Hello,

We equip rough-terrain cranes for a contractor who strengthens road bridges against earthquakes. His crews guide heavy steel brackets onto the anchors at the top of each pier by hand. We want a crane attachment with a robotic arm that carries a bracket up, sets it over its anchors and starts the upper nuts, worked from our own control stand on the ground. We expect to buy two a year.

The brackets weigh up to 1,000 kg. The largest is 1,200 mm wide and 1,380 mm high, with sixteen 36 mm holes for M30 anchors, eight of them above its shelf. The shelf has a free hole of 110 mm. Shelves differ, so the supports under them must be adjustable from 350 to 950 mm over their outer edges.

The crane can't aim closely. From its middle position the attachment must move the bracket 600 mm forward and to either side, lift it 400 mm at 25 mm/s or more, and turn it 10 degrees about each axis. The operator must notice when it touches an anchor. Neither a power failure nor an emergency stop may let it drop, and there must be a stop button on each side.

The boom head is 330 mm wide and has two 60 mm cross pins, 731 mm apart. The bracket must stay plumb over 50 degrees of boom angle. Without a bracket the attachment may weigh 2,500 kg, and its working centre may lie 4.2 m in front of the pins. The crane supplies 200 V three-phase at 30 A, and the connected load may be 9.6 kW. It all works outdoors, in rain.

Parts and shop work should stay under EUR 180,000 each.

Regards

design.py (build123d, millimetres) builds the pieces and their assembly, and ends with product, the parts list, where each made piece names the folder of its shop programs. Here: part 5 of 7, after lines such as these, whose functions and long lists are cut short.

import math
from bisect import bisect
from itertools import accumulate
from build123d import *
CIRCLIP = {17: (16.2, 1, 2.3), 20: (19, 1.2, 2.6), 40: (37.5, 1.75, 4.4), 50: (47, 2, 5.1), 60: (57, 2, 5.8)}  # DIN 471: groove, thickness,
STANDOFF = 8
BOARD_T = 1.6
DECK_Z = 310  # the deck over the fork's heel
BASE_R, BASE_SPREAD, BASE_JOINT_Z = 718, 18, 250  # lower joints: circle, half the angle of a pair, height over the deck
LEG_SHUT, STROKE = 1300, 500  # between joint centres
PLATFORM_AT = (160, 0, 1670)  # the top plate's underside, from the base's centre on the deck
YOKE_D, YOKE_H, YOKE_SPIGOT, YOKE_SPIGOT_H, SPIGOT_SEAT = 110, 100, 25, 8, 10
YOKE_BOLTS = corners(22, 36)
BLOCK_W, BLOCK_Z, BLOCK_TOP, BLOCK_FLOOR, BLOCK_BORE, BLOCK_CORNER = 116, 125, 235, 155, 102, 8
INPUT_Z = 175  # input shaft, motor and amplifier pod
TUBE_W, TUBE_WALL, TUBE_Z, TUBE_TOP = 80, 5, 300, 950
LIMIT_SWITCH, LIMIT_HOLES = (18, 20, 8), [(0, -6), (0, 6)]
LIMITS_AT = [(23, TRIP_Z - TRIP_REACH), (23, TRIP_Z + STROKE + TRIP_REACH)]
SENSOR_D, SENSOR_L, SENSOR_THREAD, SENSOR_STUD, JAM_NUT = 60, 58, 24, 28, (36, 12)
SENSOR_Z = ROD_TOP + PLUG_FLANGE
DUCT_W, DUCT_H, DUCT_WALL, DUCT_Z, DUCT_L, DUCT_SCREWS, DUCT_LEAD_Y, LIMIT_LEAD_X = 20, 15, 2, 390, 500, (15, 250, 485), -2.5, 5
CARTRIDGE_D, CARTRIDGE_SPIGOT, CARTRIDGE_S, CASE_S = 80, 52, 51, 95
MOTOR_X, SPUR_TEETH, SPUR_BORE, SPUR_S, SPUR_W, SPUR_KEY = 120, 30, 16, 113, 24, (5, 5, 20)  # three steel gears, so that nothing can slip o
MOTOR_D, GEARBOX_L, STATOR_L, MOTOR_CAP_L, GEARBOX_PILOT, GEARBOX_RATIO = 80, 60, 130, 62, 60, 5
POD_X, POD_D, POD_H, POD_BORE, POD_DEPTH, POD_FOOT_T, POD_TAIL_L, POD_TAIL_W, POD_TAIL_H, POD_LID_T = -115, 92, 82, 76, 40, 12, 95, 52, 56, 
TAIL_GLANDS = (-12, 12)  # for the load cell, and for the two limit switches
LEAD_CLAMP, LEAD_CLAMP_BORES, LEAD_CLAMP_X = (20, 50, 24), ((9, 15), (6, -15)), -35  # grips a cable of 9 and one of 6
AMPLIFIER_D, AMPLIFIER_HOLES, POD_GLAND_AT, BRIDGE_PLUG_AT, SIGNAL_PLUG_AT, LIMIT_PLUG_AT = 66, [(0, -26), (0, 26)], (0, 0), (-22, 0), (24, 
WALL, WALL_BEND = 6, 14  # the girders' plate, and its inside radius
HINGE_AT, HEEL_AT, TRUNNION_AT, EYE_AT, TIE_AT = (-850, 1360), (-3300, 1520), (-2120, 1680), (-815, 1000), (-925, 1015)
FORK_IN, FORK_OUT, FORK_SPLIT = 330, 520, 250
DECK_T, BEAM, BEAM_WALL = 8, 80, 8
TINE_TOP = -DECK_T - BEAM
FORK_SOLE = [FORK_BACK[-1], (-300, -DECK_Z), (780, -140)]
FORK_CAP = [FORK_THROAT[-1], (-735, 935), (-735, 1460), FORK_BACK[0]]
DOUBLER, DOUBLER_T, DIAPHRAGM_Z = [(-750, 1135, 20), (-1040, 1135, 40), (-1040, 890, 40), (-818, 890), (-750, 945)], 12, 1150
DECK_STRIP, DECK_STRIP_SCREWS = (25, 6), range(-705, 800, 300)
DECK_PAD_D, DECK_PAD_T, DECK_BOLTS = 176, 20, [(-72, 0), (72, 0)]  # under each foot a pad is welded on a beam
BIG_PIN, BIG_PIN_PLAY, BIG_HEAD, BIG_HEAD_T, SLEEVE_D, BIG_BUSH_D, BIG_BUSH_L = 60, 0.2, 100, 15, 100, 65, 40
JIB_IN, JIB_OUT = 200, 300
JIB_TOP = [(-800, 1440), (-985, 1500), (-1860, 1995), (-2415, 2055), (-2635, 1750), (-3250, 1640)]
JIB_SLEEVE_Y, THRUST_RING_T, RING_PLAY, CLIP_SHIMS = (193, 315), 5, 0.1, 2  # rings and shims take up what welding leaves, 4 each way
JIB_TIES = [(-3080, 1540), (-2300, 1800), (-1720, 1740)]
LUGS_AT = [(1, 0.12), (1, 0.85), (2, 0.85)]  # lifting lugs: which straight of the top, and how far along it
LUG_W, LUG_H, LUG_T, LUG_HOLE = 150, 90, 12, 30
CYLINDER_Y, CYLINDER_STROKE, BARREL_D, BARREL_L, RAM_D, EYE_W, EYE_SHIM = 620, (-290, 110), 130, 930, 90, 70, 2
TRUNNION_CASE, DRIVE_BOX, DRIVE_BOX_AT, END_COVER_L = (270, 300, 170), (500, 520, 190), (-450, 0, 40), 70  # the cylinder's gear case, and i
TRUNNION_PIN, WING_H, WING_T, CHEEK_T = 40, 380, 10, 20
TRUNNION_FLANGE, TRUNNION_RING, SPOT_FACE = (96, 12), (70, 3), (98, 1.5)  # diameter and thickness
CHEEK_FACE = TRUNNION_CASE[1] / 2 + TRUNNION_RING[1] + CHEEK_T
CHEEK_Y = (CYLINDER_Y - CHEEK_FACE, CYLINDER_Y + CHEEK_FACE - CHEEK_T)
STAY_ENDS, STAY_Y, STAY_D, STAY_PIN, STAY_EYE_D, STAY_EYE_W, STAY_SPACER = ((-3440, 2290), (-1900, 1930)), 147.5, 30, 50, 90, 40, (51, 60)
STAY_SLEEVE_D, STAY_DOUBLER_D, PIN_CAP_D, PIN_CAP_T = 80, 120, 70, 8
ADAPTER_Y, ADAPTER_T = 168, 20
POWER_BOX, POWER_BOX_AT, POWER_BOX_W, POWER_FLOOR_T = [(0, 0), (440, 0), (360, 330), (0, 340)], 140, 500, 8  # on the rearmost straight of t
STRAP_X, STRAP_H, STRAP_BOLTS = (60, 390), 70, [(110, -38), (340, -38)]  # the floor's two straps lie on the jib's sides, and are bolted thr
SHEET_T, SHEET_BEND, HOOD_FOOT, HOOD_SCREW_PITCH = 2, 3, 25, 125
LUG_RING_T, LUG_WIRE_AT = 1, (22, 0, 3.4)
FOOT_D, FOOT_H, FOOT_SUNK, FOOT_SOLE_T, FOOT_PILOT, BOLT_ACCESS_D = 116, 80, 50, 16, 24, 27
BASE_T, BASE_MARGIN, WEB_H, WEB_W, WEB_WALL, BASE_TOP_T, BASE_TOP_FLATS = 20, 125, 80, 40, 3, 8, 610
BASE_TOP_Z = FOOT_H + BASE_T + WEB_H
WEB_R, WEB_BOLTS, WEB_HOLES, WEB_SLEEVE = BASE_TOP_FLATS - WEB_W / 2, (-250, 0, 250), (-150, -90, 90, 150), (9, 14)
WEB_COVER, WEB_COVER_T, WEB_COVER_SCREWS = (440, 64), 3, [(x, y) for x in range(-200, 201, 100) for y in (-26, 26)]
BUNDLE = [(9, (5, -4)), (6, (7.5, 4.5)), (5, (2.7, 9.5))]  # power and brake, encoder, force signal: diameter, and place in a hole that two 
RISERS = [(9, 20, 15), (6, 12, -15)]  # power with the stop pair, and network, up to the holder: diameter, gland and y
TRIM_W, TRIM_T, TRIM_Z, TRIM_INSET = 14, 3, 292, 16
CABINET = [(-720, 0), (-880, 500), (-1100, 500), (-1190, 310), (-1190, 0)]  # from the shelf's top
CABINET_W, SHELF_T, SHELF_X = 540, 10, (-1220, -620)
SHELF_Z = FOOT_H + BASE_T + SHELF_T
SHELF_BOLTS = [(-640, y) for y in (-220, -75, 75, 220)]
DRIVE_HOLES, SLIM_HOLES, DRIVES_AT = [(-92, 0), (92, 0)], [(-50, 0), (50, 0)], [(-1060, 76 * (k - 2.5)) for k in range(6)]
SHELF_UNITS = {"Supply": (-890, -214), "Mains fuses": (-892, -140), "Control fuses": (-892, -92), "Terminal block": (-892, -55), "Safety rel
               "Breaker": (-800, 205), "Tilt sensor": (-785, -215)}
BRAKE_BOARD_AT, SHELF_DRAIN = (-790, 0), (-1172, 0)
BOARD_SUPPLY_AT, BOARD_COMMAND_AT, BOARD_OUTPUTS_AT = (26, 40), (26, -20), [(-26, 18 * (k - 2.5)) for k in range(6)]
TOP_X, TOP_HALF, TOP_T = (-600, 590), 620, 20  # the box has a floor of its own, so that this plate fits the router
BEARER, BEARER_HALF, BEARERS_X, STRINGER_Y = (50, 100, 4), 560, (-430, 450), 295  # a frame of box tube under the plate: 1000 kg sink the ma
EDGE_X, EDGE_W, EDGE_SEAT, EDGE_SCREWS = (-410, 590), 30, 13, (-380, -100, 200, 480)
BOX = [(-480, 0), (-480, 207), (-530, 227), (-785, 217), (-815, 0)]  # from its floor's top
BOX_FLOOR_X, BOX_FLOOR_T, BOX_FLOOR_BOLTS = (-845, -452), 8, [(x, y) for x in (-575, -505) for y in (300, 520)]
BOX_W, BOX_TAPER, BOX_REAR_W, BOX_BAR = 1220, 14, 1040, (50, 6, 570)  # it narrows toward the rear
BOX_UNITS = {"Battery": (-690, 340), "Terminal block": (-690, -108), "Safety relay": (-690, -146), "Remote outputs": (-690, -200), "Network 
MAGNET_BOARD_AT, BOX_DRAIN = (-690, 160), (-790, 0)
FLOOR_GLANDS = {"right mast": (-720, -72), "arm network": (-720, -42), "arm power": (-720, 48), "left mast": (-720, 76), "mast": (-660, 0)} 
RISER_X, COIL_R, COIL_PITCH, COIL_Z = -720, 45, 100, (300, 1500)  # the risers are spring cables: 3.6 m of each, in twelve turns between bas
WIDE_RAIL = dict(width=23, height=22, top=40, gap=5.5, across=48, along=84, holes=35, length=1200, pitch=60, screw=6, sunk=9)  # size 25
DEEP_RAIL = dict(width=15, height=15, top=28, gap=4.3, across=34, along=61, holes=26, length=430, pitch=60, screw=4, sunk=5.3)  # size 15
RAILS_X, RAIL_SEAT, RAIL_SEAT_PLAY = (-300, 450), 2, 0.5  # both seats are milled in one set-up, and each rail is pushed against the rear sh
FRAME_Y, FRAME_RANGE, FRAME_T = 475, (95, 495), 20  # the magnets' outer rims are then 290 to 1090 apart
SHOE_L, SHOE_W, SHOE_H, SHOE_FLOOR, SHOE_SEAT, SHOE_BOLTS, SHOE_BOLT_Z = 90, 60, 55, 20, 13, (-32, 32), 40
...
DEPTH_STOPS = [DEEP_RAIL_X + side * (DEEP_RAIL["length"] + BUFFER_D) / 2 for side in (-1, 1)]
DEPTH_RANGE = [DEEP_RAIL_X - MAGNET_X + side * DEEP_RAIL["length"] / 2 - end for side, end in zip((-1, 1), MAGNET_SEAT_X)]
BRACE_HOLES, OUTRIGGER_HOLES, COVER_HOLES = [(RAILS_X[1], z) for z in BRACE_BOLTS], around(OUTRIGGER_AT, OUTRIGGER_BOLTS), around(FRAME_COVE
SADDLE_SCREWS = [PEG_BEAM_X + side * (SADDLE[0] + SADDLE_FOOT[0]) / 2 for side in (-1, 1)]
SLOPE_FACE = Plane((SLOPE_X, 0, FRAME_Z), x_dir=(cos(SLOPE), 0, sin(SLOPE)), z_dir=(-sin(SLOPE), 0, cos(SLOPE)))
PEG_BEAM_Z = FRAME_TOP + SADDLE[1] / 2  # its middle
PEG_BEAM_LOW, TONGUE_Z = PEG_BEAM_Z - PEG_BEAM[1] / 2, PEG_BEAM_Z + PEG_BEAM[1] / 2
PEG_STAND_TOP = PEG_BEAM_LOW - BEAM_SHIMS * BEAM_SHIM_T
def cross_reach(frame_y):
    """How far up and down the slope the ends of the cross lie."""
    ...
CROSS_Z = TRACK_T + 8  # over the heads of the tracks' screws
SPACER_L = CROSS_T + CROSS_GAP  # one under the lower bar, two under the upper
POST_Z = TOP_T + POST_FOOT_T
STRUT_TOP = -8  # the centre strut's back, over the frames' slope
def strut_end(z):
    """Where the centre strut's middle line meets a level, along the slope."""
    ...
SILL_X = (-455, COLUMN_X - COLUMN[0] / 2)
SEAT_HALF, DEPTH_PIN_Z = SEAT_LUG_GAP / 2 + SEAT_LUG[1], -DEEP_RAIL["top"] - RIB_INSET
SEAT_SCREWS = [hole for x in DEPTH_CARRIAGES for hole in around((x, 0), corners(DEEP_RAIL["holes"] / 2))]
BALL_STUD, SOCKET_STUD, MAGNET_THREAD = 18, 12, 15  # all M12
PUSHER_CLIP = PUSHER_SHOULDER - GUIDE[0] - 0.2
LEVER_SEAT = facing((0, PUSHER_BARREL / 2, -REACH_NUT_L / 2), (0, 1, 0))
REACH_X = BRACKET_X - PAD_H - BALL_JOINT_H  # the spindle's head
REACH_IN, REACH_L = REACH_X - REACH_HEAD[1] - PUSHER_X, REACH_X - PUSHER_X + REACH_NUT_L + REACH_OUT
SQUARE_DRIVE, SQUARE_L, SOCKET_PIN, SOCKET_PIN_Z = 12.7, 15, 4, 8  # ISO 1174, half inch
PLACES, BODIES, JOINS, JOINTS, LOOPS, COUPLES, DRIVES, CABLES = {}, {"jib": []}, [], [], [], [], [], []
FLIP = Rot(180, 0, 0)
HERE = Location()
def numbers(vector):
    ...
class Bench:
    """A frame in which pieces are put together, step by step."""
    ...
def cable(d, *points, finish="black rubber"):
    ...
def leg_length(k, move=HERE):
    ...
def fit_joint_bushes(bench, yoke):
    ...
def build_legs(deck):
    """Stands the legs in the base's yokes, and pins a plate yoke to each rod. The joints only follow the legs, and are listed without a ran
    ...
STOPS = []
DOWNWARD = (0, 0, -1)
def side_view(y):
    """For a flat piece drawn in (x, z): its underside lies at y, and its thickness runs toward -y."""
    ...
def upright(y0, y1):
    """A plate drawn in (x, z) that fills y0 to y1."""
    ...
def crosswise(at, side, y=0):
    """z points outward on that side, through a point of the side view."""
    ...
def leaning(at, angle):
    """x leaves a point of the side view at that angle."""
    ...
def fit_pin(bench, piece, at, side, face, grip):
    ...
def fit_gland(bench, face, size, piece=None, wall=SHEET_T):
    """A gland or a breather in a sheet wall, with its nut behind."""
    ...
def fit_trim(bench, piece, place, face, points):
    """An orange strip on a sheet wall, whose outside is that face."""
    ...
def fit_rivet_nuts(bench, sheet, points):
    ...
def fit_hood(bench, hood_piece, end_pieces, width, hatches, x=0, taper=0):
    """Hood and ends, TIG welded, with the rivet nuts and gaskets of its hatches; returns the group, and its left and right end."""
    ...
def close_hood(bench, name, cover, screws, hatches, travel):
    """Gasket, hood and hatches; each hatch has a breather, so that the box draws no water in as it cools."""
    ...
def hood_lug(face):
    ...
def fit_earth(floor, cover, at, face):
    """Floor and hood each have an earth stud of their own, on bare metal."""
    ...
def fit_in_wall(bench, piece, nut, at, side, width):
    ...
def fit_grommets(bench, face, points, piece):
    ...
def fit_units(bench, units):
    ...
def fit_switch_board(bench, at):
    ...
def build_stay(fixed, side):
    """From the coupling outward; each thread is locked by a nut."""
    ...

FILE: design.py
def build_jib(deck):
    """Adapter and jib, MAG welded, and the screwed stays. Each pair of sleeves, here and on the fork, is welded on one mandrel, which keeps it in line."""
    adapter = deck.aside(body="jib")
    web = adapter.put("Adapter web")
    for side in (1, -1):
        adapter.put("Adapter cheek", upright(side * ADAPTER_Y, side * (ADAPTER_Y + ADAPTER_T)), (0, side, 0), 20, weld=web)
    deck.take("adapter", adapter)

    jib, walls, wings, sleeves = deck.aside(body="jib"), {}, {}, []
    for side in (1, -1):
        girder, middle = jib.aside(), Pos(0, side * (JIB_IN + JIB_OUT) / 2, 0)
        inner = girder.put("Jib side", upright(side * JIB_IN, side * (JIB_IN + WALL)))
        flanges = [girder.put(piece, middle, (0, side, 0), 20, weld=inner) for piece in ("Jib top", "Jib bottom")]
        outer = girder.put("Jib side", upright(side * JIB_OUT, side * (JIB_OUT - WALL)), (0, side, 0), 20, weld=flanges)
        sleeves += [(girder.put("Jib sleeve", crosswise(at, side), (0, side, 0), 140, weld=[inner, outer]), at, side) for at in (HINGE_AT, HEEL_AT)]
        bush = girder.put("Stay sleeve", crosswise(STAY_ENDS[1], side), (0, side, 0), 150, weld=[inner, outer])
        girder.put("Stay doubler", crosswise(STAY_ENDS[1], side, JIB_IN - DOUBLER_T), (0, -side, 0), 40, weld=[inner, bush])
        for k, share in LUGS_AT:
            a, b = JIB_TOP[k + 1], JIB_TOP[k]
            girder.put("Lifting lug", middle * leaning(along(b, a, share * math.dist(a, b)), heading(a, b)) * side_view(LUG_T / 2), travel=20, weld=flanges[0])
        wing = girder.at(leaning(TRUNNION_AT, CYLINDER_ANGLE))
        plates = [wing.put("Wing", Pos(0, 0, z) * (HERE if side > 0 else Pos(0, 0, WING_T) * FLIP), (0, side, 0), JIB_OUT + 10, weld=[inner, outer]) for z in (WING_H / 2 - WING_T, -WING_H / 2)]
        for y, way in zip(CHEEK_Y, (-side, side)):
            wing.put("Trunnion cheek", facing((0, side * (y + CHEEK_T / 2), 0), (0, way, 0)).offset(-CHEEK_T / 2).location, (1, 0, 0), 200, weld=plates)
        jib.take(f"jib girder {side}", girder, (0, side, 0), 20)
        walls[side], wings[side] = (inner, outer), plates
    JOINS.extend([left, right, "weld"] for left, right in zip(wings[1], wings[-1]))
    for at in JIB_TIES:
        jib.put("Jib tie", crosswise(at, 1, -JIB_OUT), (0, 1, 0), 2 * JIB_OUT + 500, weld=[*walls[1], *walls[-1]])
    jib.put("Jib deck", leaning(JIB_TOP[1], heading(*JIB_TOP[1:3])), travel=40, weld=[walls[1][0], walls[-1][0]])
    box = jib.at(leaning(POWER_BOX_SEAT, POWER_BOX_ANGLE))
    floor = box.put("Power floor", travel=20)
    for side in (1, -1):
        box.put("Floor strap", upright(side * JIB_OUT, side * (JIB_OUT + WALL)), (0, side, 0), 20, weld=floor)
        bolts = [box.copy("Screw M8x120", crosswise(at, side, JIB_OUT + WALL)) for at in STRAP_BOLTS]
        box.step(bolts, (0, side, 0), 122)
        box.step([box.copy("Nut M8", crosswise(at, -side, -JIB_IN)) for at in STRAP_BOLTS], (0, -side, 0), 16)
    for name, at, side in sleeves:
        jib.put("Big bush", crosswise(at, side, JIB_SLEEVE_Y[0]), (0, -side, 0), 45, press=name)
        jib.put("Big bush", crosswise(at, side, JIB_SLEEVE_Y[1] - BIG_BUSH_L), (0, side, 0), 45, press=name)
    for piece, places in (("Gland M20", POWER_GLANDS), ("Gland M12", SIGNAL_GLANDS)):
        box.step([box.copy(piece, Pos(*at) * FLIP) for at in places], DOWNWARD, 12)
    box.step([box.copy("Drain plug", Pos(*POWER_DRAIN) * FLIP)], path=[numbers(Vector(box.way(*way)) * far) for way, far in ((DOWNWARD, 20), ((1, 0, 0), 120), (DOWNWARD, 400))])
    box = box.at(Pos(0, 0, POWER_FLOOR_T))
    fit_units(box, POWER_UNITS)
    cover, ends = fit_hood(box, "Power hood", ("Breaker end", "Power end"), POWER_BOX_W, POWER_HATCHES)
    handle = crosswise(HANDLE_AT, 1, POWER_BOX_W / 2 + SHEET_T)
    fit_rivet_nuts(cover.at(handle), ends[1], HANDLE_SCREWS)
    fit_earth(box, cover, *POWER_EARTH)
    for side, piece in ((1, "Supply socket"), (-1, "Network socket")):
        fit_in_wall(cover, piece, "Gland nut", SOCKET_AT, side, POWER_BOX_W)
    close_hood(box, "Power", cover, hood_screws(POWER_HOOD, POWER_BOX_W), POWER_HATCHES, 200)
    box.put("Breaker handle", handle, (0, 1, 0), 80)
    box.at(handle).screws(5, 16, level(ON_NUTS_T), HANDLE_SCREWS)
    deck.take("jib", jib, (1, 0, 0), 400)

    fixed = deck.at(body="jib")
    for side in (1, -1):
        fixed.put("Thrust ring", crosswise(HEEL_AT, side, ADAPTER_OUT), DOWNWARD, 250)
        fit_pin(fixed, "Heel pin", HEEL_AT, side, JIB_SLEEVE_Y[1], HEEL_GRIP)
        fixed.take(f"stay {side}", build_stay(fixed, side), travel=200)
    for at in STAY_ENDS:
        fixed.put("Stay spacer", crosswise(at, 1), travel=100)
    fixed.put("Stay pin", crosswise(STAY_ENDS[1], 1), (0, 1, 0), 2 * STAY_PIN_END + 10)
    for side in (1, -1):
        end = fixed.at(crosswise(STAY_ENDS[1], side, STAY_PIN_END))
        end.put("Pin cap", travel=10)
        end.screws(12, 30, level(PIN_CAP_T), [(0, 0)])
    pin = fixed.put("Anchor pin", crosswise(STAY_ENDS[0], 1), (0, 1, 0), 2 * ADAPTER_OUT + 30)
    for side in (1, -1):
        fixed.put(f"Circlip {STAY_PIN}", crosswise(STAY_ENDS[0], side, ADAPTER_OUT + 0.5), (0, side, 0), 12, snap=pin)
    return box


def build_fork(deck):
    """Diaphragm, eye sleeve and tie are welded inside each girder through its open front; the cap closes it last."""
    fork, throats, tines, uprights, doublers = deck.aside(), [], {}, {}, {}
    middle = lambda side: Pos(0, side * (FORK_IN + FORK_OUT) / 2, 0)
    for side in (1, -1):
        girder, tines[side], uprights[side], doublers[side] = fork.aside(), [], [], []
        for y, doubler_y in ((FORK_IN, FORK_IN + WALL), (FORK_OUT - WALL, FORK_OUT - WALL - DOUBLER_T)):
            place, wall = upright(side * y, side * (y + WALL)), girder.aside()
            upper = wall.put("Fork upright", place)
            tine = wall.put("Fork tine", place, (0, side, 0), 20, weld=upper)
            doublers[side].append(wall.put("Fork doubler", upright(side * doubler_y, side * (doubler_y + DOUBLER_T)), (0, side * math.copysign(1, doubler_y - y), 0), 20, weld=upper))
            girder.take(f"fork wall {side * y}", wall, (0, side, 0), 30)
            if uprights[side]:
                JOINS.extend([plate_name, other, "weld"] for plate_name, others in ((upper, [back, throat, diaphragm]), (tine, [back, sole, throat])) for other in others)
            else:
                back, sole, throat = (girder.put(piece, middle(side), (0, side, 0), 20, weld=to) for piece, to in (("Fork back", [tine, upper]), ("Fork sole", [tine]), ("Fork throat", [tine, upper])))
                diaphragm = girder.put("Diaphragm", middle(side) * Pos(0, 0, DIAPHRAGM_Z), (0, side, 0), GIRDER_W + 10, weld=upper)
            uprights[side].append(upper)
            tines[side].append(tine)
        tip = facing((FORK_SOLE[2][0], 0, FORK_SOLE[2][1]), (1, 0, 0))
        girder.put("Tine end", middle(side) * tip.location, (1, 0, 0), 20, weld=[*tines[side], sole, throat])
        for piece, at, more in (("Hinge sleeve", HINGE_AT, []), ("Eye sleeve", EYE_AT, doublers[side])):
            girder.put(piece, crosswise(at, side), (0, side, 0), 240, weld=uprights[side] + more)
        fork.take(f"fork girder {side}", girder, (0, side, 0), 20)
        throats.append(throat)
    fork.put("Fork tie", crosswise(TIE_AT, 1, -FORK_OUT), (0, 1, 0), 2 * FORK_OUT + 20, weld=[name for side in (1, -1) for name in uprights[side] + doublers[side]])
    for side in (1, -1):
        fork.put("Fork cap", middle(side), (1, 0, 0), FORK_CAP[2][0] - FORK_CAP[0][0] + 20, weld=uprights[side])
    for k, x in enumerate(BEAMS_X):
        beam = fork.put("Deck beam", Pos(x, 0, TINE_TOP + BEAM / 2) * Rot(90, 0, 0), travel=30, weld=throats)
        for side in (1, -1) if k in (0, 2) else ():
            fork.put("Gusset", Plane((x - side * WALL / 2, side * FORK_OUT, TINE_TOP), x_dir=(0, side, 0), z_dir=(side, 0, 0)).location, (0, side, -1), 30, weld=[beam, tines[side][1]])
        for (pad_x, y), pair in BASE_SEATS:
            if round(pad_x) == x:
                fork.put("Deck pad", Pos(pad_x, y, -DECK_T) * Rot(0, 0, pair + 90), travel=20, weld=beam)
    for side, place in ((1, Pos(0, 0, -DECK_T)), (-1, FLIP)):
        fork.put("Deck plate", place, travel=30)
        fork.put("Deck strip", Pos(0, side * STRIP_Y, 0), travel=10)
    fork.screws(8, 16, level(0), BOTH(DECK_SCREWS))
    fork.screws(8, 12, level(DECK_STRIP[1]), BOTH([(x, STRIP_Y) for x in DECK_STRIP_SCREWS]))
    deck.take("fork", fork, (1, 0, 0), 400)
    deck.joint("level", "hinge", "jib", deck.body, (HINGE_AT[0], 0, HINGE_AT[1]), (0, 1, 0), (-18, 40))

    pair = []
    for side, name in ((1, "left"), (-1, "right")):
        deck.put("Thrust ring", crosswise(HINGE_AT, side, JIB_SLEEVE_Y[1]), (1, 0, 0), 200)
        fit_pin(deck, "Hinge pin", HINGE_AT, side, HINGE_SLEEVE_Y[1], HINGE_GRIP)
        barrel, ram = f"{name} cylinder", f"{name} ram"
        axis = deck.at(Pos(0, side * CYLINDER_Y, 0) * leaning(TRUNNION_AT, CYLINDER_ANGLE), barrel)
        pair = axis.step([axis.copy("Level cylinder"), axis.copy("Level ram", body=ram)], (-1, 0, 0), CYLINDER_L + 300)
        for way in (1, -1):
            face = facing((0, way * (CHEEK_FACE - SPOT_FACE[1]), 0), (0, way, 0))
            axis.put("Trunnion ring", facing((0, way * TRUNNION_CASE[1] / 2, 0), (0, way, 0)).location, (1, 0, 0), 200, "jib")
            axis.put("Trunnion pin", face.location, (0, way, 0), CHEEK_T + 48, "jib")
            axis.at(body="jib").screws(10, 30, face.offset(TRUNNION_FLANGE[1]), TRUNNION_BOLTS)
        for y in (EYE_SLEEVE_Y[1], EYE_FACE_Y - EYE_SHIM):
            deck.put("Eye shim", crosswise(EYE_AT, side, y), (1, 0, 0))
        fit_pin(deck, "Hinge pin", EYE_AT, side, EYE_FACE_Y, HINGE_GRIP)
        axis.joint(f"{name} trunnion", "hinge", "jib", barrel, axis=(0, 1, 0))
        axis.joint(ram, "slide", barrel, ram, (BARREL_L, 0, 0), (1, 0, 0), CYLINDER_STROKE)
        LOOPS.append({"between": [ram, deck.body], "at": axis.point(CYLINDER_L, 0, 0), "axis": axis.way(0, 1, 0)})
    # Both cylinders run together, 80 kN each (120 for short) on a lever of 0.24 m at the least; "by" can name only one of them
    DRIVES.append({"joint": "level", "by": pair, "rated": 38500, "peak": 57500, "speed": 2, "brake": True})


def build_base(deck):
    base = deck.aside()
    base.put("Base plate", Pos(0, 0, FOOT_H))
    for k, ((x, y), pair) in enumerate(BASE_SEATS):
        seat = base.at(Pos(x, y, 0) * Rot(0, 0, pair + 90))
        seat.put("Foot", way=DOWNWARD, travel=20)
        seat.put("Joint post", Pos(0, 0, FOOT_H + BASE_T), travel=20)
        hanger = seat.at(Pos(0, 0, BASE_JOINT_Z) * FLIP)
        fit_joint_bushes(hanger, hanger.put("Plate yoke", way=DOWNWARD, travel=20))
        seat.screws(12, 120, level(FOOT_SUNK, -1), YOKE_BOLTS)
    for k in range(6):
        web = base.aside(Rot(0, 0, 60 * k) * Pos(WEB_R, 0, BASE_TOP_Z - WEB_H / 2) * Rot(90, 0, 0))
        web.put("Base web")
        if k != 3:
            web.put("Web cover", WEB_FACE.location, (1, 0, 0), 10)
            web.screws(4, 8, WEB_FACE.offset(WEB_COVER_T), WEB_COVER_SCREWS)
        base.take(f"web {k + 1}", web, travel=100)
    for side in (1, -1):
        fit_grommets(base, facing((side * WEB_W / 2 - WEB_R, 0, BASE_TOP_Z - WEB_H / 2), (side, 0, 0)), [(y, 0) for y in WEB_HOLES], "Web grommet")
    base.step([base.copy("Web sleeve", Pos(x, y, BASE_TOP_Z - WEB_H)) for x, y in BASE_BOLTS], travel=WEB_H + 5)
    base.put("Base cover", Pos(0, 0, BASE_TOP_Z), travel=120)
    fit_grommets(base, level(BASE_TOP_Z + BASE_TOP_T), CABLE_PORTS, "Port grommet")
    for _, gland, y in RISERS:
        base.put(f"Gland M{gland}", Pos(0, y, BASE_TOP_Z + BASE_TOP_T), travel=12)
    base.screws(8, 100, level(BASE_TOP_Z + BASE_TOP_T), BASE_BOLTS)
    base.put("Shelf", Pos(0, 0, SHELF_Z - SHELF_T), travel=100)
    base.screws(8, 25, level(SHELF_Z), SHELF_BOLTS)
    base.put("Drain plug", Pos(*SHELF_DRAIN, SHELF_Z - SHELF_T) * FLIP, DOWNWARD, 12)
    shelf = base.at(Pos(0, 0, SHELF_Z))
    fit_units(shelf, ON_SHELF)
    fit_switch_board(shelf, BRAKE_BOARD_AT)
    cover, ends = fit_hood(shelf, "Cabinet hood", ["Cabinet side"] * 2, CABINET_W, CABINET_HATCHES)
    fit_earth(shelf, cover, *CABINET_EARTH)
    for side in (1, -1):
        fan = cover.at(crosswise(FAN_AT, side, CABINET_W / 2))
        fan.put("Fan", Pos(0, 0, -FAN_T) if side > 0 else FLIP, DOWNWARD, 10)
        fan.screws(4, 35, level(SHEET_T), FAN_HOLES)
        fan.step([fan.copy("Nut M4", Pos(x, y, -FAN_T) * FLIP) for x, y in FAN_HOLES], DOWNWARD, 12)
        vent = fan.at(Pos(0, 0, SHEET_T) * Rot(0, 0, 90 + 90 * side))
        fit_rivet_nuts(vent, ends[side], COWL_SCREWS)
        cowl = vent.aside()
        cowl.put("Vent cowl")
        cowl.put("Filter mat", way=DOWNWARD, travel=MAT_T + 5)
        vent.take(f"cowl {side}", cowl, travel=15)
        vent.screws(5, 16, level(ON_NUTS_T), COWL_SCREWS)
        for piece, nut, at in (("Stop button", "Stop nut", STOP_AT), ("Gland M20", "Gland nut", INLET_AT), ("Gland M12", "Small gland nut", OUTLET_AT)):
            fit_in_wall(cover, piece, nut, at, side, CABINET_W)
        skin = side * (CABINET_W / 2 + SHEET_T)
        fit_trim(cover, "Side trim", upright(skin, skin + side * TRIM_T), facing((0, skin, 0), (0, side, 0)), [(x, -side * z) for x, z in TRIM_SCREWS])
    fit_trim(cover, "Rear trim", REAR_TRIM_FACE.location, REAR_TRIM_FACE, REAR_TRIM_SCREWS)
    fit_grommets(cover, CABINET_FRONT, CABINET_PORTS, "Cable entry")
    for _, gland, y in RISERS:
        fit_gland(cover, hood_face(CABINET, 0, (RISER_HOLE + y, PORT_HEIGHT)), gland)
    close_hood(shelf, "Cabinet", cover, hood_screws(CABINET, CABINET_W), CABINET_HATCHES, 220)
    deck.steps += [{"group": "base", "steps": base.steps}, {"put": ["@base"], "path": [[0, 0, YOKE_SPIGOT_H + 4], [2200, 0, 0]]}]
    deck.step([deck.copy("Screw M16x35", Pos(x, y, PAD_TOP + FOOT_SOLE_T)) for x, y in yoke_bolts(BASE_SEATS, DECK_BOLTS)], travel=BASE_JOINT_Z + 40)


def build_arm(holder):
    """Seven joints, twisting and bending in turn."""
    arm, on, parts, pairs = holder.aside(Pos(*ARM_AT)), holder.body, [], []
    link = arm
    parts.append(arm.copy("Arm base"))
    for k, piece in enumerate(("Arm shoulder", "Arm upper", "Arm elbow", "Arm forearm", "Arm wrist", "Arm hand", "Arm flange")):
        name, bends, size = f"arm {k + 1}", k % 2, "Large" if k < 4 else "Small"
        seam, axis = Pos(0, 0, ARM_LINKS[k]), Rot(-90, 0, 0) if bends else HERE
        case = link.copy(f"{size} actuator", seam * axis)
        link.joint(name, "hinge", on, name, (0, 0, ARM_LINKS[k]), (0, 1, 0) if bends else (0, 0, 1), (-ARM_LIMITS[k] - ARM_POSE[k], ARM_LIMITS[k] - ARM_POSE[k]) if bends else None)
        link, on = link.at(seam * Rot(0, ARM_POSE[k], 0), name), name
        output = link.copy(f"{size} output", axis)
        parts += [case, output, link.copy(piece)]
        DRIVES.append({"joint": name, "by": [case, output], **(dict(rated=32, peak=74, speed=80) if k < 4 else dict(rated=13, peak=34, speed=70))})
    holder.step(parts, travel=30)
    for side in (1, -1):
        holder.screws(6, 20, level(ARM_AT[2] + 8), around(ARM_AT, [p for p in ARM_FOOT_BOLTS if side * p[1] > 0]), then=(0, side * 200, 0))
    tool = Bench(link.frame * Pos(0, 0, ARM_LINKS[7]), on, holder.steps)
    tool.put("Nut spindle", travel=10)
    tool.screws(6, 14, level(SPINDLE_FLANGE_T), SPINDLE_BOLTS)
    socket = tool.put("Nut socket", Pos(0, 0, SPINDLE_L), travel=20)
    tool.put("Socket pin", Pos(0, 0, SPINDLE_L + SOCKET_PIN_Z) * Rot(0, 90, 0), (1, 0, 0), 40, press=socket)
    return {"on": socket, "at": tool.point(0, 0, SPINDLE_L + SOCKET_L), "payload_kg": 2}


def fit_index_pin(bench, piece, name, travel):
    """Drawn out by hand to change a setting."""
    bench.joint(name, "slide", bench.body, name, span=(0, travel), loose=True)
    return bench.put(piece, travel=travel, body=name)


def fit_magnet(bench, piece, name):
    """On a ball joint, whose friction keeps it as it was last laid."""
    tilting = bench.at(body=name)
    pair = bench.step([bench.copy("Joint ball"), tilting.copy("Joint socket")], travel=BALL_STUD + 5)
    tilting.put(piece, Pos(0, 0, BALL_JOINT_H), travel=SOCKET_STUD + 5)
    bench.joint(f"{name} swivel", "ball", bench.body, name, (0, 0, BALL_Z), span=(-BALL_TILT, BALL_TILT), holds_by=pair)


def build_frame(holder, side):
    """A side frame on its three carriages, with its two magnets. The bracket's shelf lies on the upper ones, and its back plate leans on the lower."""
    name = "left" if side > 0 else "right"
    frame = holder.at(Pos(0, side * FRAME_Y, 0), f"{name} frame")
    outward = Rot(0, 0, 0 if side > 0 else 180)
    skin = Plane.XZ.offset(-side * FRAME_T / 2) if side < 0 else Plane((0, FRAME_T / 2, 0), x_dir=(1, 0, 0), z_dir=(0, 1, 0))
    on_skin = lambda points: [(x, -side * z) for x, z in points]
    rear, front = (frame.at(Pos(x, 0, SHOE_Z) * outward) for x in RAILS_X)
    rear.put("Rear shoe", travel=20)
    welded, pin_at = front.aside(), Pos(side * WIDTH_PIN_AT[0], WIDTH_PIN_AT[1], SHOE_FLOOR)
    sole = welded.put("Front shoe")
    welded.put("Frame brace", Plane((BRACE_T / 2, -FRAME_T / 2, SHOE_FLOOR), x_dir=(0, -1, 0), z_dir=(-1, 0, 0)).location, travel=20, weld=sole)
    welded.put("Pin boss", pin_at, DOWNWARD, 30, weld=sole)
    front.take(f"{name} shoe", welded, travel=50)
    for shoe, carriages in zip((rear, front), CARRIAGES_Y):
        shoe.screws(6, 20, level(SHOE_SEAT), shoe_screws(carriages))
    plate_name = frame.put("Side frame", side_view(FRAME_T / 2), travel=50)
    rear.screws(8, 35, facing((0, SHOE_W / 2, SHOE_BOLT_Z), (0, 1, 0)), [(x, 0) for x in SHOE_BOLTS])
    frame.screws(8, 35, skin, on_skin(BRACE_HOLES))
    pin = fit_index_pin(front.at(pin_at), "Width pin", f"{name} width pin", 95)
    for way in (1, -1):
        frame.put("Frame rib", upright(way * FRAME_T / 2, way * (FRAME_T / 2 + RIB_T)), (0, way, 0), 20)
    frame.screws(6, 45, skin.offset(RIB_T), on_skin(RIB_SCREWS))
    frame.step([frame.copy("Nut M6", crosswise(at, -side, FRAME_T / 2 + RIB_T)) for at in RIB_SCREWS], (0, -side, 0), 12)
    track = frame.put("Track", SLOPE_FACE.location * (HERE if side < 0 else Pos(0, 0, TRACK_T) * FLIP), tuple(SLOPE_FACE.z_dir), 20)
    frame.screws(6, 20, SLOPE_FACE.offset(TRACK_T), [(s, 0) for s in TRACK_SCREWS])
    frame.put("Frame cover", skin.location * Pos(*on_skin([FRAME_COVER_AT])[0]), (0, side, 0), 10)
    frame.screws(5, 12, skin.offset(FRAME_COVER_T), on_skin(COVER_HOLES))
    frame.put("Outrigger", Plane((OUTRIGGER_AT[0], side * FRAME_T / 2, OUTRIGGER_AT[1]), x_dir=(-side, 0, 0), z_dir=(0, side, 0)).location, (0, side, 0), 20)
    frame.screws(8, 35, facing((0, -side * FRAME_T / 2, 0), (0, -side, 0)), [(x, side * z) for x, z in OUTRIGGER_HOLES], then=(0, 0, FRAME_TOP))
    span = sorted(side * (y - FRAME_Y) for y in FRAME_RANGE)
    frame.joint(f"{name} width", "slide", holder.body, frame.body, (RAILS_X[1], 0, SHOE_Z), (0, 1, 0), span, holds_by=[pin, "Top plate-1"])

    top, slider = frame.at(Pos(0, 0, FRAME_TOP)), f"{name} slider"
    _, *blocks = top.step([top.copy("Depth rail", Pos(DEEP_RAIL_X, 0, 0)), *(top.copy("Depth carriage", Pos(MAGNET_X + x, 0, 0), slider) for x in DEPTH_CARRIAGES)], travel=20)
    holes = [(DEEP_RAIL_X + x, 0) for x in rail_holes(DEEP_RAIL)]
    for places in (holes[:-2], holes[-2:]):
        top.screws(4, 20, level(DEEP_RAIL["height"] - DEEP_RAIL["sunk"]), places)
    top.steps[-1]["aside"] = {block: [DEPTH_RANGE[0] / 2, 0, 0] for block in blocks}
    top.put("Saddle", Pos(PEG_BEAM_X, 0, SADDLE[1] / 2) * side_view(FRAME_T / 2), travel=20)
    top.screws(6, 20, level(SADDLE_FOOT[1]), [(x, 0) for x in SADDLE_SCREWS])
    top.put("Nut rack", HERE if side > 0 else Pos(0, 0, RACK_T) * FLIP, travel=10)
    top.screws(6, 20, level(RACK_T), [(x, 0) for x in RACK_SCREWS])
    top.step([top.copy("Nut peg", Pos(x, side * y, RACK_T)) for x, y in NUT_PEGS], travel=12)
    ends = top.step([top.copy("End stop", Pos(x, 0, 0)) for x in DEPTH_STOPS], travel=15)
    seat = top.at(Pos(MAGNET_X, 0, DEEP_RAIL["top"]), slider)
    saddle = seat.put("Magnet seat", travel=20)
    seat.screws(4, 16, level(11), SEAT_SCREWS)
    fit_magnet(seat.at(Pos(0, 0, MAGNET_SEAT_T)), "Shelf magnet", f"{name} magnet")
    pin = fit_index_pin(seat.at(crosswise((DEPTH_PIN_X, DEPTH_PIN_Z), side, SEAT_HALF)), "Depth pin", f"{name} depth pin", 75)
    seat.joint(f"{name} depth", "slide", frame.body, slider, axis=(1, 0, 0), span=DEPTH_RANGE, holds_by=[pin, plate_name])
    STOPS.extend({"joint": f"{name} depth", "at": at, "between": [saddle, end]} for at, end in zip(DEPTH_RANGE, ends))

    guide = frame.at(skin.location * Pos(*on_skin([(GUIDE_X, PUSHER_Z)])[0]))
    guide.put("Pusher guide", travel=20)
    guide.screws(8, 50, level(36), GUIDE_BOLTS)
    nose = guide.at(Plane((PUSHER_X - GUIDE_X, 0, GUIDE_BORE_Y), x_dir=(0, 1, 0), z_dir=(1, 0, 0)).location)
    barrel = nose.put("Pusher", travel=GUIDE[0] + 20)
    nose.put(f"Circlip {PUSHER_D}", Pos(0, 0, PUSHER_CLIP - CIRCLIP[PUSHER_D][1]), DOWNWARD, 15, snap=barrel)
    guide.screws(8, 16, level(GUIDE_BORE_Y + PUSHER_D / 2 - 0.05 + 16), [(0, 0)], "Set screw")
    pusher = nose.at(Pos(0, 0, REACH_X - PUSHER_X), f"{name} pusher")
    spindle = pusher.put("Pusher spindle", travel=REACH_L)
    tail = pusher.at(Pos(0, 0, -REACH_L) * FLIP)
    washer = tail.put("Large washer", travel=30)
    tail.screws(8, 16, level(LARGE_WASHER[2]), [(0, 0)])
    fit_magnet(pusher, "Face magnet", f"{name} pad")
    lever = nose.put("Clamping lever", LEVER_SEAT.offset((REACH_D - PUSHER_BARREL) / 2 + LEVER_STUD).location * Rot(0, 0, 90), (0, 1, 0), 25)
    turns = [360 * travel / REACH_PITCH for travel in (-REACH_IN, REACH_OUT)]
    nose.joint(f"{name} reach", "screw", frame.body, pusher.body, (0, 0, -REACH_NUT_L / 2), span=turns, pitch=REACH_PITCH, holds_by=[lever, spindle])
    STOPS.extend({"joint": f"{name} reach", "at": at, "between": [other, barrel]} for at, other in zip(turns, (spindle, washer)))
    return track, span


def fit_clamp(bench, screw=20):
    clamp = bench.put("Flange clamp", travel=20)
    bench.screws(6, screw, level(8), [(x, 0) for x in CLAMP_HOLES])
    return clamp


def fit_lead_clamp(bench, x, z, screw):
    """Hangs under the top plate or its frame, and grips the two risers."""
    clamp = bench.at(Pos(x, 0, z) * Rot(0, 180, 0))
    clamp.put("Lead clamp", travel=10)
    clamp.screws(6, screw, level(LEAD_CLAMP[2]), [(0, 0)])


POST_Y, OUTRIGGER_TOP = FRAME_Y + FRAME_T / 2 + OUTRIGGER_POST, OUTRIGGER_AT[1] + OUTRIGGER[1] / 2

def fit_stalk(bench, clamp, tube, length):
    """Returns the tube, and the bench at its tip."""
    return bench.put(tube, Pos(0, 0, 8), travel=250, clamp=clamp), bench.at(Pos(0, 0, 8 + length))


def build_holder(deck):
    holder = deck.at(Pos(*PLATFORM_AT), "platform")
    table = holder.aside()
    table.put("Top plate")
    ladder = table.aside(Pos(0, 0, -BEARER[1] / 2))  # TIG welded
    bearers = ladder.step([ladder.copy("Bearer", Pos(x, 0, 0) * Rot(90, 0, 0)) for x in BEARERS_X])
    for side in (1, -1):
        ladder.put("Stringer", Plane((0, side * STRINGER_Y, 0), x_dir=(0, 1, 0), z_dir=(1, 0, 0)).location, DOWNWARD, BEARER[1] + 10, weld=bearers)
    table.take("under frame", ladder, DOWNWARD, 20)
    table.step([table.copy("Screw M10x20", Pos(x, y, -BEARER[2]) * FLIP) for x, y in BEARER_SCREWS], DOWNWARD, BEARER[1] + 30)
    fit_lead_clamp(table, BEARERS_X[0], -BEARER[1], 30)
    fit_lead_clamp(table, RISER_CLAMP_X, 0, 35)
    table.put("Box floor", Pos(0, 0, TOP_T), travel=20)
    table.screws(8, 25, level(TOP_T + BOX_FLOOR_T), BOTH(BOX_FLOOR_BOLTS))
    for gland, at in [*((12, at) for at in FLOOR_GLANDS.values()), *((gland, (RISER_X, y)) for _, gland, y in RISERS)]:
        table.put(f"Gland M{gland}", Pos(*at, TOP_T) * FLIP, DOWNWARD, 12)
    table.put("Drain plug", Pos(*BOX_DRAIN, TOP_T) * FLIP, DOWNWARD, 12)
    holder.take("top plate", table, travel=BEARER[1] + 60)
    holder.screws(12, 40, level(TOP_T), yoke_bolts(seat for seat in TOP_SEATS if seat not in REAR_SEATS))
    holder.screws(12, 50, level(TOP_T + BOX_FLOOR_T), yoke_bolts(REAR_SEATS))
    for side in (1, -1):
        edge = facing((0, side * TOP_HALF, TOP_T / 2), (0, side, 0))
        holder.put("Edge bar", edge.location, (0, side, 0), 20)
        holder.screws(6, 25, edge.offset(EDGE_SEAT), [(x, 0) for x in EDGE_SCREWS])
    for x, carriages in zip(RAILS_X, CARRIAGES_Y):
        rail = holder.at(Pos(x, 0, TOP_T - RAIL_SEAT) * Rot(0, 0, 90))
        blocks = {rail.copy("Width carriage", Pos(side * (FRAME_Y + y), 0, 0), f"{name} frame"): side for side, name in ((1, "left"), (-1, "right")) for y in carriages}
        rail.step([rail.copy("Width rail"), *blocks], travel=20)
        covered = [y for y in rail_holes(WIDE_RAIL) if any(abs(abs(y) - FRAME_Y - c) < WIDE_RAIL["along"] / 2 + 6 for c in carriages)]
        for places in ([y for y in rail_holes(WIDE_RAIL) if y not in covered], covered):
            rail.screws(6, 25, level(WIDE_RAIL["height"] - WIDE_RAIL["sunk"]), [(y, 0) for y in places])
        rail.steps[-1]["aside"] = {block: [0, -side * FRAME_Y / 2, 0] for block, side in blocks.items()}

    # The centre post carries the arm and the pivot of the cross; TIG welded
    post = holder.aside()
    foot = post.put("Post foot", Pos(0, 0, TOP_T))
    column = post.put("Column", Pos(COLUMN_X, 0, POST_Z), travel=20, weld=foot)
    sill = post.put("Centre sill", Pos(SILL_X[0], 0, POST_Z + 40) * Rot(0, 90, 0), (-1, 0, 0), 20, weld=column)
    slope = post.at(SLOPE_FACE.location)
    strut = slope.put("Centre strut", Plane((strut_end(POST_Z + 60), 0, STRUT_TOP - STRUT[0] / 2), x_dir=(0, 0, 1), z_dir=(1, 0, 0)).location, (1, 0, 0), 20, weld=sill)
    post.put("Arm seat", Pos(0, 0, SEAT_Z), travel=20, weld=[column, strut])
    post.put("Peg stand", side_view(PEG_STAND_T / 2), (1, 0, 0), 40, weld=column)
    slope.put("Pivot boss", Pos(CROSS_AT, 0, STRUT_TOP), travel=20, weld=strut)
    holder.take("centre post", post, travel=60)
    for side in (1, -1):
        holder.screws(8, 25, level(POST_Z), [p for p in POST_FOOT_BOLTS if side * p[1] > 0], then=(0, side * 700, 200))

    frames = {side: build_frame(holder, side) for side in (1, -1)}
    pivot, reach = holder.at(SLOPE_FACE.location * Pos(CROSS_AT, 0, CROSS_Z)), cross_reach(FRAME_Y)
    for layer, way in enumerate((1, -1)):
        name = ("lower bar", "upper bar")[layer]
        cross = pivot.aside(Pos(0, 0, layer * (CROSS_T + CROSS_GAP)) * Rot(0, 0, math.degrees(math.atan2(FRAME_Y - TRACK_IN, way * reach))), name)
        rollers = []
        cross.put("Cross bar")
        for side in (1, -1):
            end, roller = cross.at(Pos(side * CROSS_HALF, 0, 0)), f"{name} roller {(3 - side) // 2}"
            for k in range(layer + 1):
                end.put("Roller spacer", Pos(0, 0, -(k + 1) * SPACER_L), DOWNWARD, 10)
            seat = end.at(Pos(0, 0, -(layer + 1) * SPACER_L - ROLLER["width"]))
            _, tyre = seat.step([seat.copy("Roller inner ring"), seat.copy("Roller outer ring", body=roller)], DOWNWARD, 10)
            seat.put("Roller washer", FLIP, DOWNWARD, 10)
            seat.screws(8, (35, 45)[layer], level(-1, -1), [(0, 0)])
            end.put("Nut M8", Pos(0, 0, CROSS_T), travel=14)
            rollers.append((seat, roller))
            LOOPS.append({"between": ["left frame" if side > 0 else "right frame", roller], "type": "slot", "at": seat.point(0, 0, ROLLER["width"] / 2), "axis": pivot.way(0, 0, 1), "along": pivot.way(1, 0, 0)})
            if not layer:
                STOPS.extend({"joint": "left width" if side > 0 else "right width", "at": at, "between": [tyre, frames[side][0]]} for at in frames[side][1])
        pivot.take(name, cross, travel=40)
        cross.joint(name, "hinge", holder.body, name, (0, 0, CROSS_T / 2))
        for seat, roller in rollers:
            seat.joint(roller, "hinge", name, roller, (0, 0, ROLLER["width"] / 2))
        if not layer:
            pivot.put("Cross washer", Pos(0, 0, CROSS_T), travel=10)
    pivot.put("Cross pivot", travel=45)
    arm_tool = build_arm(holder)

    # The peg for the bracket
    holder.put("Peg beam", Pos(PEG_BEAM_X, 0, PEG_BEAM_Z), (0, 1, 0), PEG_BEAM_HALF + FRAME_Y + 30)
    holder.put("Peg tongue", Pos(PEG_BEAM_X, 0, TONGUE_Z), travel=20)
    holder.screws(10, 40, level(TONGUE_Z + TONGUE_T), around((PEG_BEAM_X, 0), TONGUE_BOLTS))
    for side, name in ((1, "left"), (-1, "right")):
        seat = facing((PEG_BEAM_X - SADDLE[0] / 2, side * FRAME_Y, PEG_BEAM_Z), (-1, 0, 0))
        fit_index_pin(holder.at(seat.location, f"{name} frame"), "Width pin", f"{name} saddle pin", 95)
    for k in range(BEAM_SHIMS):
        holder.put("Beam shim", Pos(PEG_BEAM_X, 0, PEG_STAND_TOP + k * BEAM_SHIM_T), (1, 0, 0), PEG_BEAM[0] + 10)
    bolts = around((PEG_BEAM_X, 0), PEG_STAND_BOLTS)
    holder.step([holder.copy("Large washer", Pos(*at, TONGUE_Z + TONGUE_T)) for at in bolts], travel=10)
    holder.screws(8, 90, level(TONGUE_Z + TONGUE_T + LARGE_WASHER[2]), bolts)

    # The box behind the frames
    top = holder.at(Pos(0, 0, TOP_T + BOX_FLOOR_T))
    fit_units(top, BOX_UNITS.items())
    fit_switch_board(top, MAGNET_BOARD_AT)
    foot = top.at(Pos(*MAST_AT) * Rot(0, 0, 90))
    clamp = fit_clamp(foot, 30)
    cover, _ = fit_hood(top, "Box hood", ["Box end"] * 2, BOX_W, BOX_HATCHES, BOX[0][0], BOX_TAPER)
    for at in BOX_PORTS:
        fit_gland(cover, hood_face(BOX, 0, at), 12)
    fit_grommets(cover, MAST_PORT, [(0, 0)], "Mast grommet")
    for side in (1, -1):
        lid = cover.at(BOX_LID.location * Pos(0, BOX_BAR_AT, 0) * Rot(0, 0, 90 - 90 * side))
        lid.put("Box bar", travel=10)
        lid.screws(5, 16, level(BOX_BAR[1]), [(x, 0) for x in BOX_BAR_SCREWS])
        lid.step([lid.copy("Nut M5", Pos(x, 0, -SHEET_T) * FLIP) for x in BOX_BAR_SCREWS], DOWNWARD, 12)
    close_hood(top, "Box", cover, hood_screws(BOX, BOX_REAR_W), BOX_HATCHES, 150)

    # Cameras
    mast, tip = fit_stalk(foot, clamp, "Mast", MAST_L)
    foot.put("Mast collar", Pos(0, 0, MAST_COLLAR_Z[0]), travel=MAST_L - MAST_COLLAR_Z[0] + 20, clamp=mast)
    tip.put("Mast camera", Rot(0, 0, -90), travel=30, clamp=mast)
    for side, name in ((1, "left"), (-1, "right")):
        holder.put("Mast foot", Pos(0, 0, -MAST_FOOT_T) if side > 0 else FLIP, (0, side, -0.2), 150)
        holder.screws(8, 30, level(-MAST_FOOT_T, -1), [(x, -side * y) for x, y in MAST_FOOT_BOLTS], then=(0, side * 200, 0))
        foot = holder.at(Pos(SIDE_MAST_AT[0], side * SIDE_MAST_AT[1], 0))
        mast, tip = fit_stalk(foot, fit_clamp(foot), "Side mast", SIDE_MAST_L)
        foot.put("Mast collar", Pos(0, 0, MAST_COLLAR_Z[1]), travel=SIDE_MAST_L - MAST_COLLAR_Z[1] + 20, clamp=mast)
        tip.put("Mast camera", travel=30, clamp=mast)
        foot = holder.at(Pos(OUTRIGGER_AT[0], side * POST_Y, OUTRIGGER_TOP) * Rot(0, 0, 90), f"{name} frame")
        mast, tip = fit_stalk(foot, fit_clamp(foot), "Outrigger post", OUTRIGGER_POST_L)
        tip = tip.at(Rot(0, 0, -90))
        tee = tip.put("Tee clamp", travel=40, clamp=mast)
        boom = tip.put("Camera boom", Pos(-BOOM_BACK, 0, BOOM_RISE) * Rot(0, 90, 0), (1, 0, 0), BOOM_BACK + 40, clamp=tee)
        tip.put("Boom camera", Pos(BOOM_L - BOOM_BACK, 0, BOOM_RISE) * Rot(0, 90, 0) * Rot(0, 0, 90 + 90 * side), (1, 0, 0), 30, clamp=boom)

    # The peg is dropped through the bracket's shelf, and pinned; once the bracket hangs on its anchors, the platform sinks away from it
    peg = holder.at(Pos(PEG_X, 0, TONGUE_Z + TONGUE_T), "peg")
    lift, pull = BRACKET_SHELF_Z + BRACKET[2] + PEG_SPIGOT_L + 30 - TONGUE_Z - TONGUE_T, TONGUE_W + 15
    holder.put("Bracket", Pos(BRACKET_X, 0, BRACKET_Z), (1, 0, 0), 500, "bracket")
    peg.put("Peg", travel=lift)
    fit_index_pin(holder.at(crosswise((PEG_X, TONGUE_Z + TONGUE_T / 2), 1, TONGUE_W / 2)), "Peg pin", "peg pin", pull)
    peg.joint("peg", "slide", holder.body, peg.body, span=(0, lift), loose=True, after={"peg pin": pull})
    holder.joint("bracket", "slide", "left slider", "bracket", (MAGNET_X, FRAME_Y, BRACKET_SHELF_Z), (1, 0, 0), (0, 500), loose=True, after={"peg pin": pull, "peg": lift})
    return holder, [arm_tool, {"on": "Top plate-1", "at": holder.point(500, 500, TOP_T), "payload_kg": 1000}]


TOOLS = []


def build_robot():
    deck = Bench(Pos(0, 0, DECK_Z), "fork")
    power_box = build_jib(deck)
    build_fork(deck)
    build_base(deck)
    legs = build_legs(deck)
    holder, tools = build_holder(deck)
    TOOLS.extend(tools)
    lay_cables(deck, power_box, legs, holder)
    return deck.steps


# ---------------------------------------------------------------- Cables

X, Y, Z = Vector(1, 0, 0), Vector(0, 1, 0), Vector(0, 0, 1)
PAIR_HOLES = {0: WEB_HOLES[2], 120: WEB_HOLES[3], 240: WEB_HOLES[0]}
PAIR_DRIVES = (3, 4, 5, 0, 1, 2)
LOOP_RISE, LOOP_CROWNS = (30, 240), ((130, 0), (130, 120))  # the legs' service loops, back and up: from the port, and from either leg of a pair


def jumper(bench, d, start, end, height, finish="grey plastic"):
    """From one terminal up, across at that height, and down to another."""
    start, end = Vector(start), Vector(end)
    way = Vector(end.X - start.X, end.Y - start.Y)
    ends = [p + way.normalized() * min(0.45 * way.length, max(30, 0.4 * (height - p.Z))) * s for p, s in ((start, 1), (end, -1))] if way.length > 80 else [(start + end) / 2]
    cable(d, bench.via(start, Z), *(bench.via((p.X, p.Y, height), way) for p in ends), bench.via(end, -Z), finish=finish)


def on_board(at, plug):
    return at[0] + plug[0], at[1] + plug[1], STANDOFF + BOARD_T


def out_of_cabinet(deck, start, hole, across, up, gland=None):
    """From a terminal over the units, through the hood's entry, or a gland at that y beside the hole's middle, and through the base's web."""
    start, y, z, way = Vector(start) + Z * SHELF_Z, hole + across, BASE_TOP_Z - WEB_H / 2 + up, CABINET_FRONT.z_dir
    port = CABINET_FRONT.from_local_coords((hole + gland if gland else y, PORT_HEIGHT + up)) + Z * SHELF_Z
    through = [deck.via(port + way * s, way) for s in ((-10, 30) if gland else (-1,))]
    return [deck.via(start, Z), deck.via((min(start.X + 60, port.X - 105), (start.Y + port.Y) / 2, max(start.Z, SHELF_Z + 100) + 70 + up), (1, (port.Y - start.Y) / 150, 0)), deck.via((port.X - 78, port.Y, port.Z + 40), (0.3, 0, -1)), *through,
            deck.via((-WEB_R - WEB_W, y, z), X), deck.via((-WEB_R + WEB_W, y, z), X)]


def out_of_base(deck, start, port, across, up):
    """Along the base's floor, and up through a port in its cover."""
    way = (Vector(*port) - Vector(*start)).normalized()
    spot = Vector(*port) + Z.cross(way) * across - way * up
    return [deck.via(spot - way * 50 + Z * (BASE_TOP_Z - 55 + up), way), deck.via(spot + Z * BASE_TOP_Z, Z), deck.via(spot + Z * (BASE_TOP_Z + 30), Z)]


def service_loop(port, end, crown):
    """An arch from the base's port to the leg's foot. With the leg leaning furthest away, each cable still has 150 to spare."""
    start, goal, way = Vector(port[1]), Vector(end[1]), Vector(end[2])
    spots = [start, start + Z * LOOP_RISE[1] - way * LOOP_RISE[0], goal + Z * crown[1] - way * crown[0], goal]
    return [[port[0], numbers(here), numbers(((after - here).normalized() + (here - before).normalized()).normalized())] for before, here, after in zip(spots, spots[1:], spots[2:])]


def wire_leg(deck, leg, k):
    pair, side, out = 120 * ((k + 1) // 2) % 360, (1, -1)[k % 2], leg_length(k) - LEG_SHUT
    pod = leg.at(Pos(0, 0, INPUT_Z) * Rot(90, 0, 0) * Pos(POD_X, 0, BLOCK_W / 2))
    board = POD_FLOOR + STANDOFF + BOARD_T
    plug_x = MOTOR_X - MOTOR_D / 2 - 22
    clamp, ends = leg.at(CLAMP_SEAT.location * Pos(0, 0, LEAD_CLAMP[2] / 2)), []
    for (_, bore), z in zip(LEAD_CLAMP_BORES, MOTOR_PLUGS):
        ends.append([*(clamp.via((x * LEAD_CLAMP[0] / 2, bore, 0), X) for x in (-1, 1)), leg.via((plug_x, -CASE_S - z, INPUT_Z), X)])
    ends.append([pod.via((0, 0, -30), Z), pod.via((0, 0, board + 4), Z), pod.via((SIGNAL_PLUG_AT[0], 0, board + 6), -Z)])
    for j, ((d, (across, up)), end) in enumerate(zip(BUNDLE, ends)):
        hole, start = PAIR_HOLES[pair], terminal("Servo drive", DRIVES_AT[PAIR_DRIVES[k]], (-2, 9, 17)[j])
        port = out_of_base(deck, (-WEB_R, hole), CABLE_PORTS[pair // 120], side * across, up)
        cable(d, *out_of_cabinet(deck, start, hole, side * across, up), *port, *service_loop(port[-1], end[0], LOOP_CROWNS[k % 2]), *end)

    # The load cell's lead: down the duct, with a hanging loop for the stroke
    y, top, cell = DUCT_LEAD_Y - (TUBE_W + DUCT_H) / 2, DUCT_Z + DUCT_L, SENSOR_Z + SENSOR_L / 2 + out
    rod = f"leg {k + 1} rod"
    tail = lambda across: [pod.via((x, across, POD_TAIL_H), -X) for x in (-POD_BORE / 2, -POD_TAIL_L - 25)]
    cable(4, pod.via((BRIDGE_PLUG_AT[0], 0, POD_TAIL_H), -X - Y), *tail(TAIL_GLANDS[0]), pod.via((-POD_TAIL_L - 60, 45, POD_TAIL_H), Y), leg.via((-130, -90, DUCT_Z - 80), (1, 0.3, 0.2)),
          leg.via((0, y - 8, DUCT_Z - 35), Z), leg.via((0, y, DUCT_Z), Z), leg.via((0, y, top), Z), leg.via((-25, y - 3, top + 25), -X), leg.via((-50, y, top - 10), -Z),
          leg.via((-62, -25, top - 230), Y), leg.via((-60, 0, cell - 30), Z, rod), leg.via((-SENSOR_D / 2 - 10, 0, cell), X, rod))

    # The limit switches' leads share a gland; the upper one comes down the duct
    ends = [leg.via((x - LIMIT_SWITCH[0] / 2, -(TUBE_W + LIMIT_SWITCH[2]) / 2, z), X) for x, z in LIMITS_AT]
    routes = ([leg.via((LIMIT_LEAD_X - 2, -TUBE_W / 2 - 3, LIMITS_AT[0][1] - 12), Z + X * 0.3)], [leg.via((LIMIT_LEAD_X, y, z), Z) for z in (DUCT_Z - 15, top + 2)])
    for way, route, end in zip((1, -1), routes, ends):
        cable(3, pod.via((*LIMIT_PLUG_AT, board + 6), Z), pod.via((-5, TAIL_GLANDS[1] + 1.6 * way, board + 15), -X), *tail(TAIL_GLANDS[1] + 1.6 * way), pod.via((-POD_TAIL_L - 48 + 2 * way, 50, POD_TAIL_H), Y),
              leg.via((-130, -83 + 2 * way, DUCT_Z - 84), (1, 0.3, 0.2)), leg.via((-15, y - 14 + 2 * way, DUCT_Z - 52), (1, 0.4, 0.8)), *route, end)


def wire_earth(bench, star, at, face):
    """From the breaker's earth terminal to the floor's stud, and to the hood's."""
    for lug, lead in ((Pos(*at), (20, 0, 25)), (hood_lug(face), (25, 0, 20))):
        end, near = bench.at(lug), (lug * Pos(*LUG_WIRE_AT) * Pos(*lead)).position
        cable(4, bench.via(star, Z), bench.via(((star[0] + near.X) / 2, (star[1] + near.Y) / 2, max(star[2] + 45, near.Z + 25)), (near.X - star[0], near.Y - star[1], 0)),
              end.via(Vector(LUG_WIRE_AT) + Vector(lead), -Z), end.via(LUG_WIRE_AT, -X), finish="yellow plastic")


def wire_cabinet(deck):
    shelf = deck.at(Pos(0, 0, SHELF_Z))
    at = lambda piece, y: terminal(piece, SHELF_UNITS[piece], y)
    drive = lambda k, y: terminal("Servo drive", DRIVES_AT[k], y)
    way = lambda k, side: way_of(SHELF_UNITS["Terminal block"], k, side)
    jumper(shelf, 13, at("Breaker", 0), at("Contactor", 0), 160)
    jumper(shelf, 13, at("Contactor", 18), at("Mains fuses", 14), 235)  # switched, for the drives
    jumper(shelf, 13, at("Contactor", -14), at("Mains fuses", 0), 215)  # from its live side, for the supply
    jumper(shelf, 7, at("Mains fuses", -16), at("Supply", 18), 215)
    for k in range(6):
        jumper(shelf, 9, at("Mains fuses", 6 * k - 15), drive(k, -21), 300 + 10 * k)
        jumper(shelf, 3, on_board(BRAKE_BOARD_AT, BOARD_OUTPUTS_AT[k]), drive(k, -12), 270 + 4 * k, "blue plastic")
        jumper(shelf, 4, drive(k - 1, 23) if k else at("Controller", -45), drive(k, 23), 225 if k else 290, "green plastic")
        jumper(shelf, 5, drive(k - 1, -7) if k else way(0, -1), drive(k, -7), 240 if k else 260, "yellow plastic")  # 24 V for logic and amplifier, and both torque-off channels
    jumper(shelf, 9, at("Supply", -15), at("Control fuses", -12), 240, "red plastic")
    jumper(shelf, 5, at("Supply", -4), way(2, -1), 225, "blue plastic")  # 0 V
    jumper(shelf, 4, at("Control fuses", 0), at("Controller", -35), 175, "red plastic")
    jumper(shelf, 4, at("Control fuses", 4), way(0, 1), 150, "red plastic")  # the drives' logic
    jumper(shelf, 5, at("Control fuses", 8), way(11, -1), 135, "red plastic")  # the holder
    jumper(shelf, 3, at("Control fuses", 11), at("Safety relay", -8), 165, "red plastic")  # the relay itself, and the contactor's coil
    jumper(shelf, 4, at("Control fuses", 14), at("Safety relay", -3), 155, "red plastic")  # the brakes, through one contact
    jumper(shelf, 4, at("Safety relay", 2), on_board(BRAKE_BOARD_AT, BOARD_SUPPLY_AT), 150, "red plastic")
    jumper(shelf, 6, at("Safety relay", 7), way(8, 1), 140, "yellow plastic")  # its inputs and its other contacts
    jumper(shelf, 4, at("Controller", -20), on_board(BRAKE_BOARD_AT, BOARD_COMMAND_AT), 130)
    jumper(shelf, 4, at("Controller", -40), way(4, 1), 145, "yellow plastic")
    jumper(shelf, 4, way(3, 1), at("Contactor", -24), 185, "yellow plastic")
    jumper(shelf, 4, at("Controller", -28), at("Tilt sensor", 0), 200, "green plastic")
    wire_earth(shelf, at("Breaker", 26), *CABINET_EARTH)
    for side in (1, -1):
        for start, x, height, finish in ((at("Control fuses", -5 + 1.5 * side), 40, 275, "red plastic"), (way(1, side), 34, 285, "blue plastic")):
            jumper(shelf, 3, start, (FAN_AT[0] + x, side * (CABINET_W / 2 - FAN_T / 2), FAN_AT[1] + FAN_W / 2), height, finish)
        x, z = STOP_AT
        end = way(5, side)
        cable(4, shelf.via((x, side * (CABINET_W / 2 - 45), z), -side * Y), shelf.via((x + 40, end[1], z - 60), (0.2, 0, -1)), shelf.via(end, -Z), finish="yellow plastic")
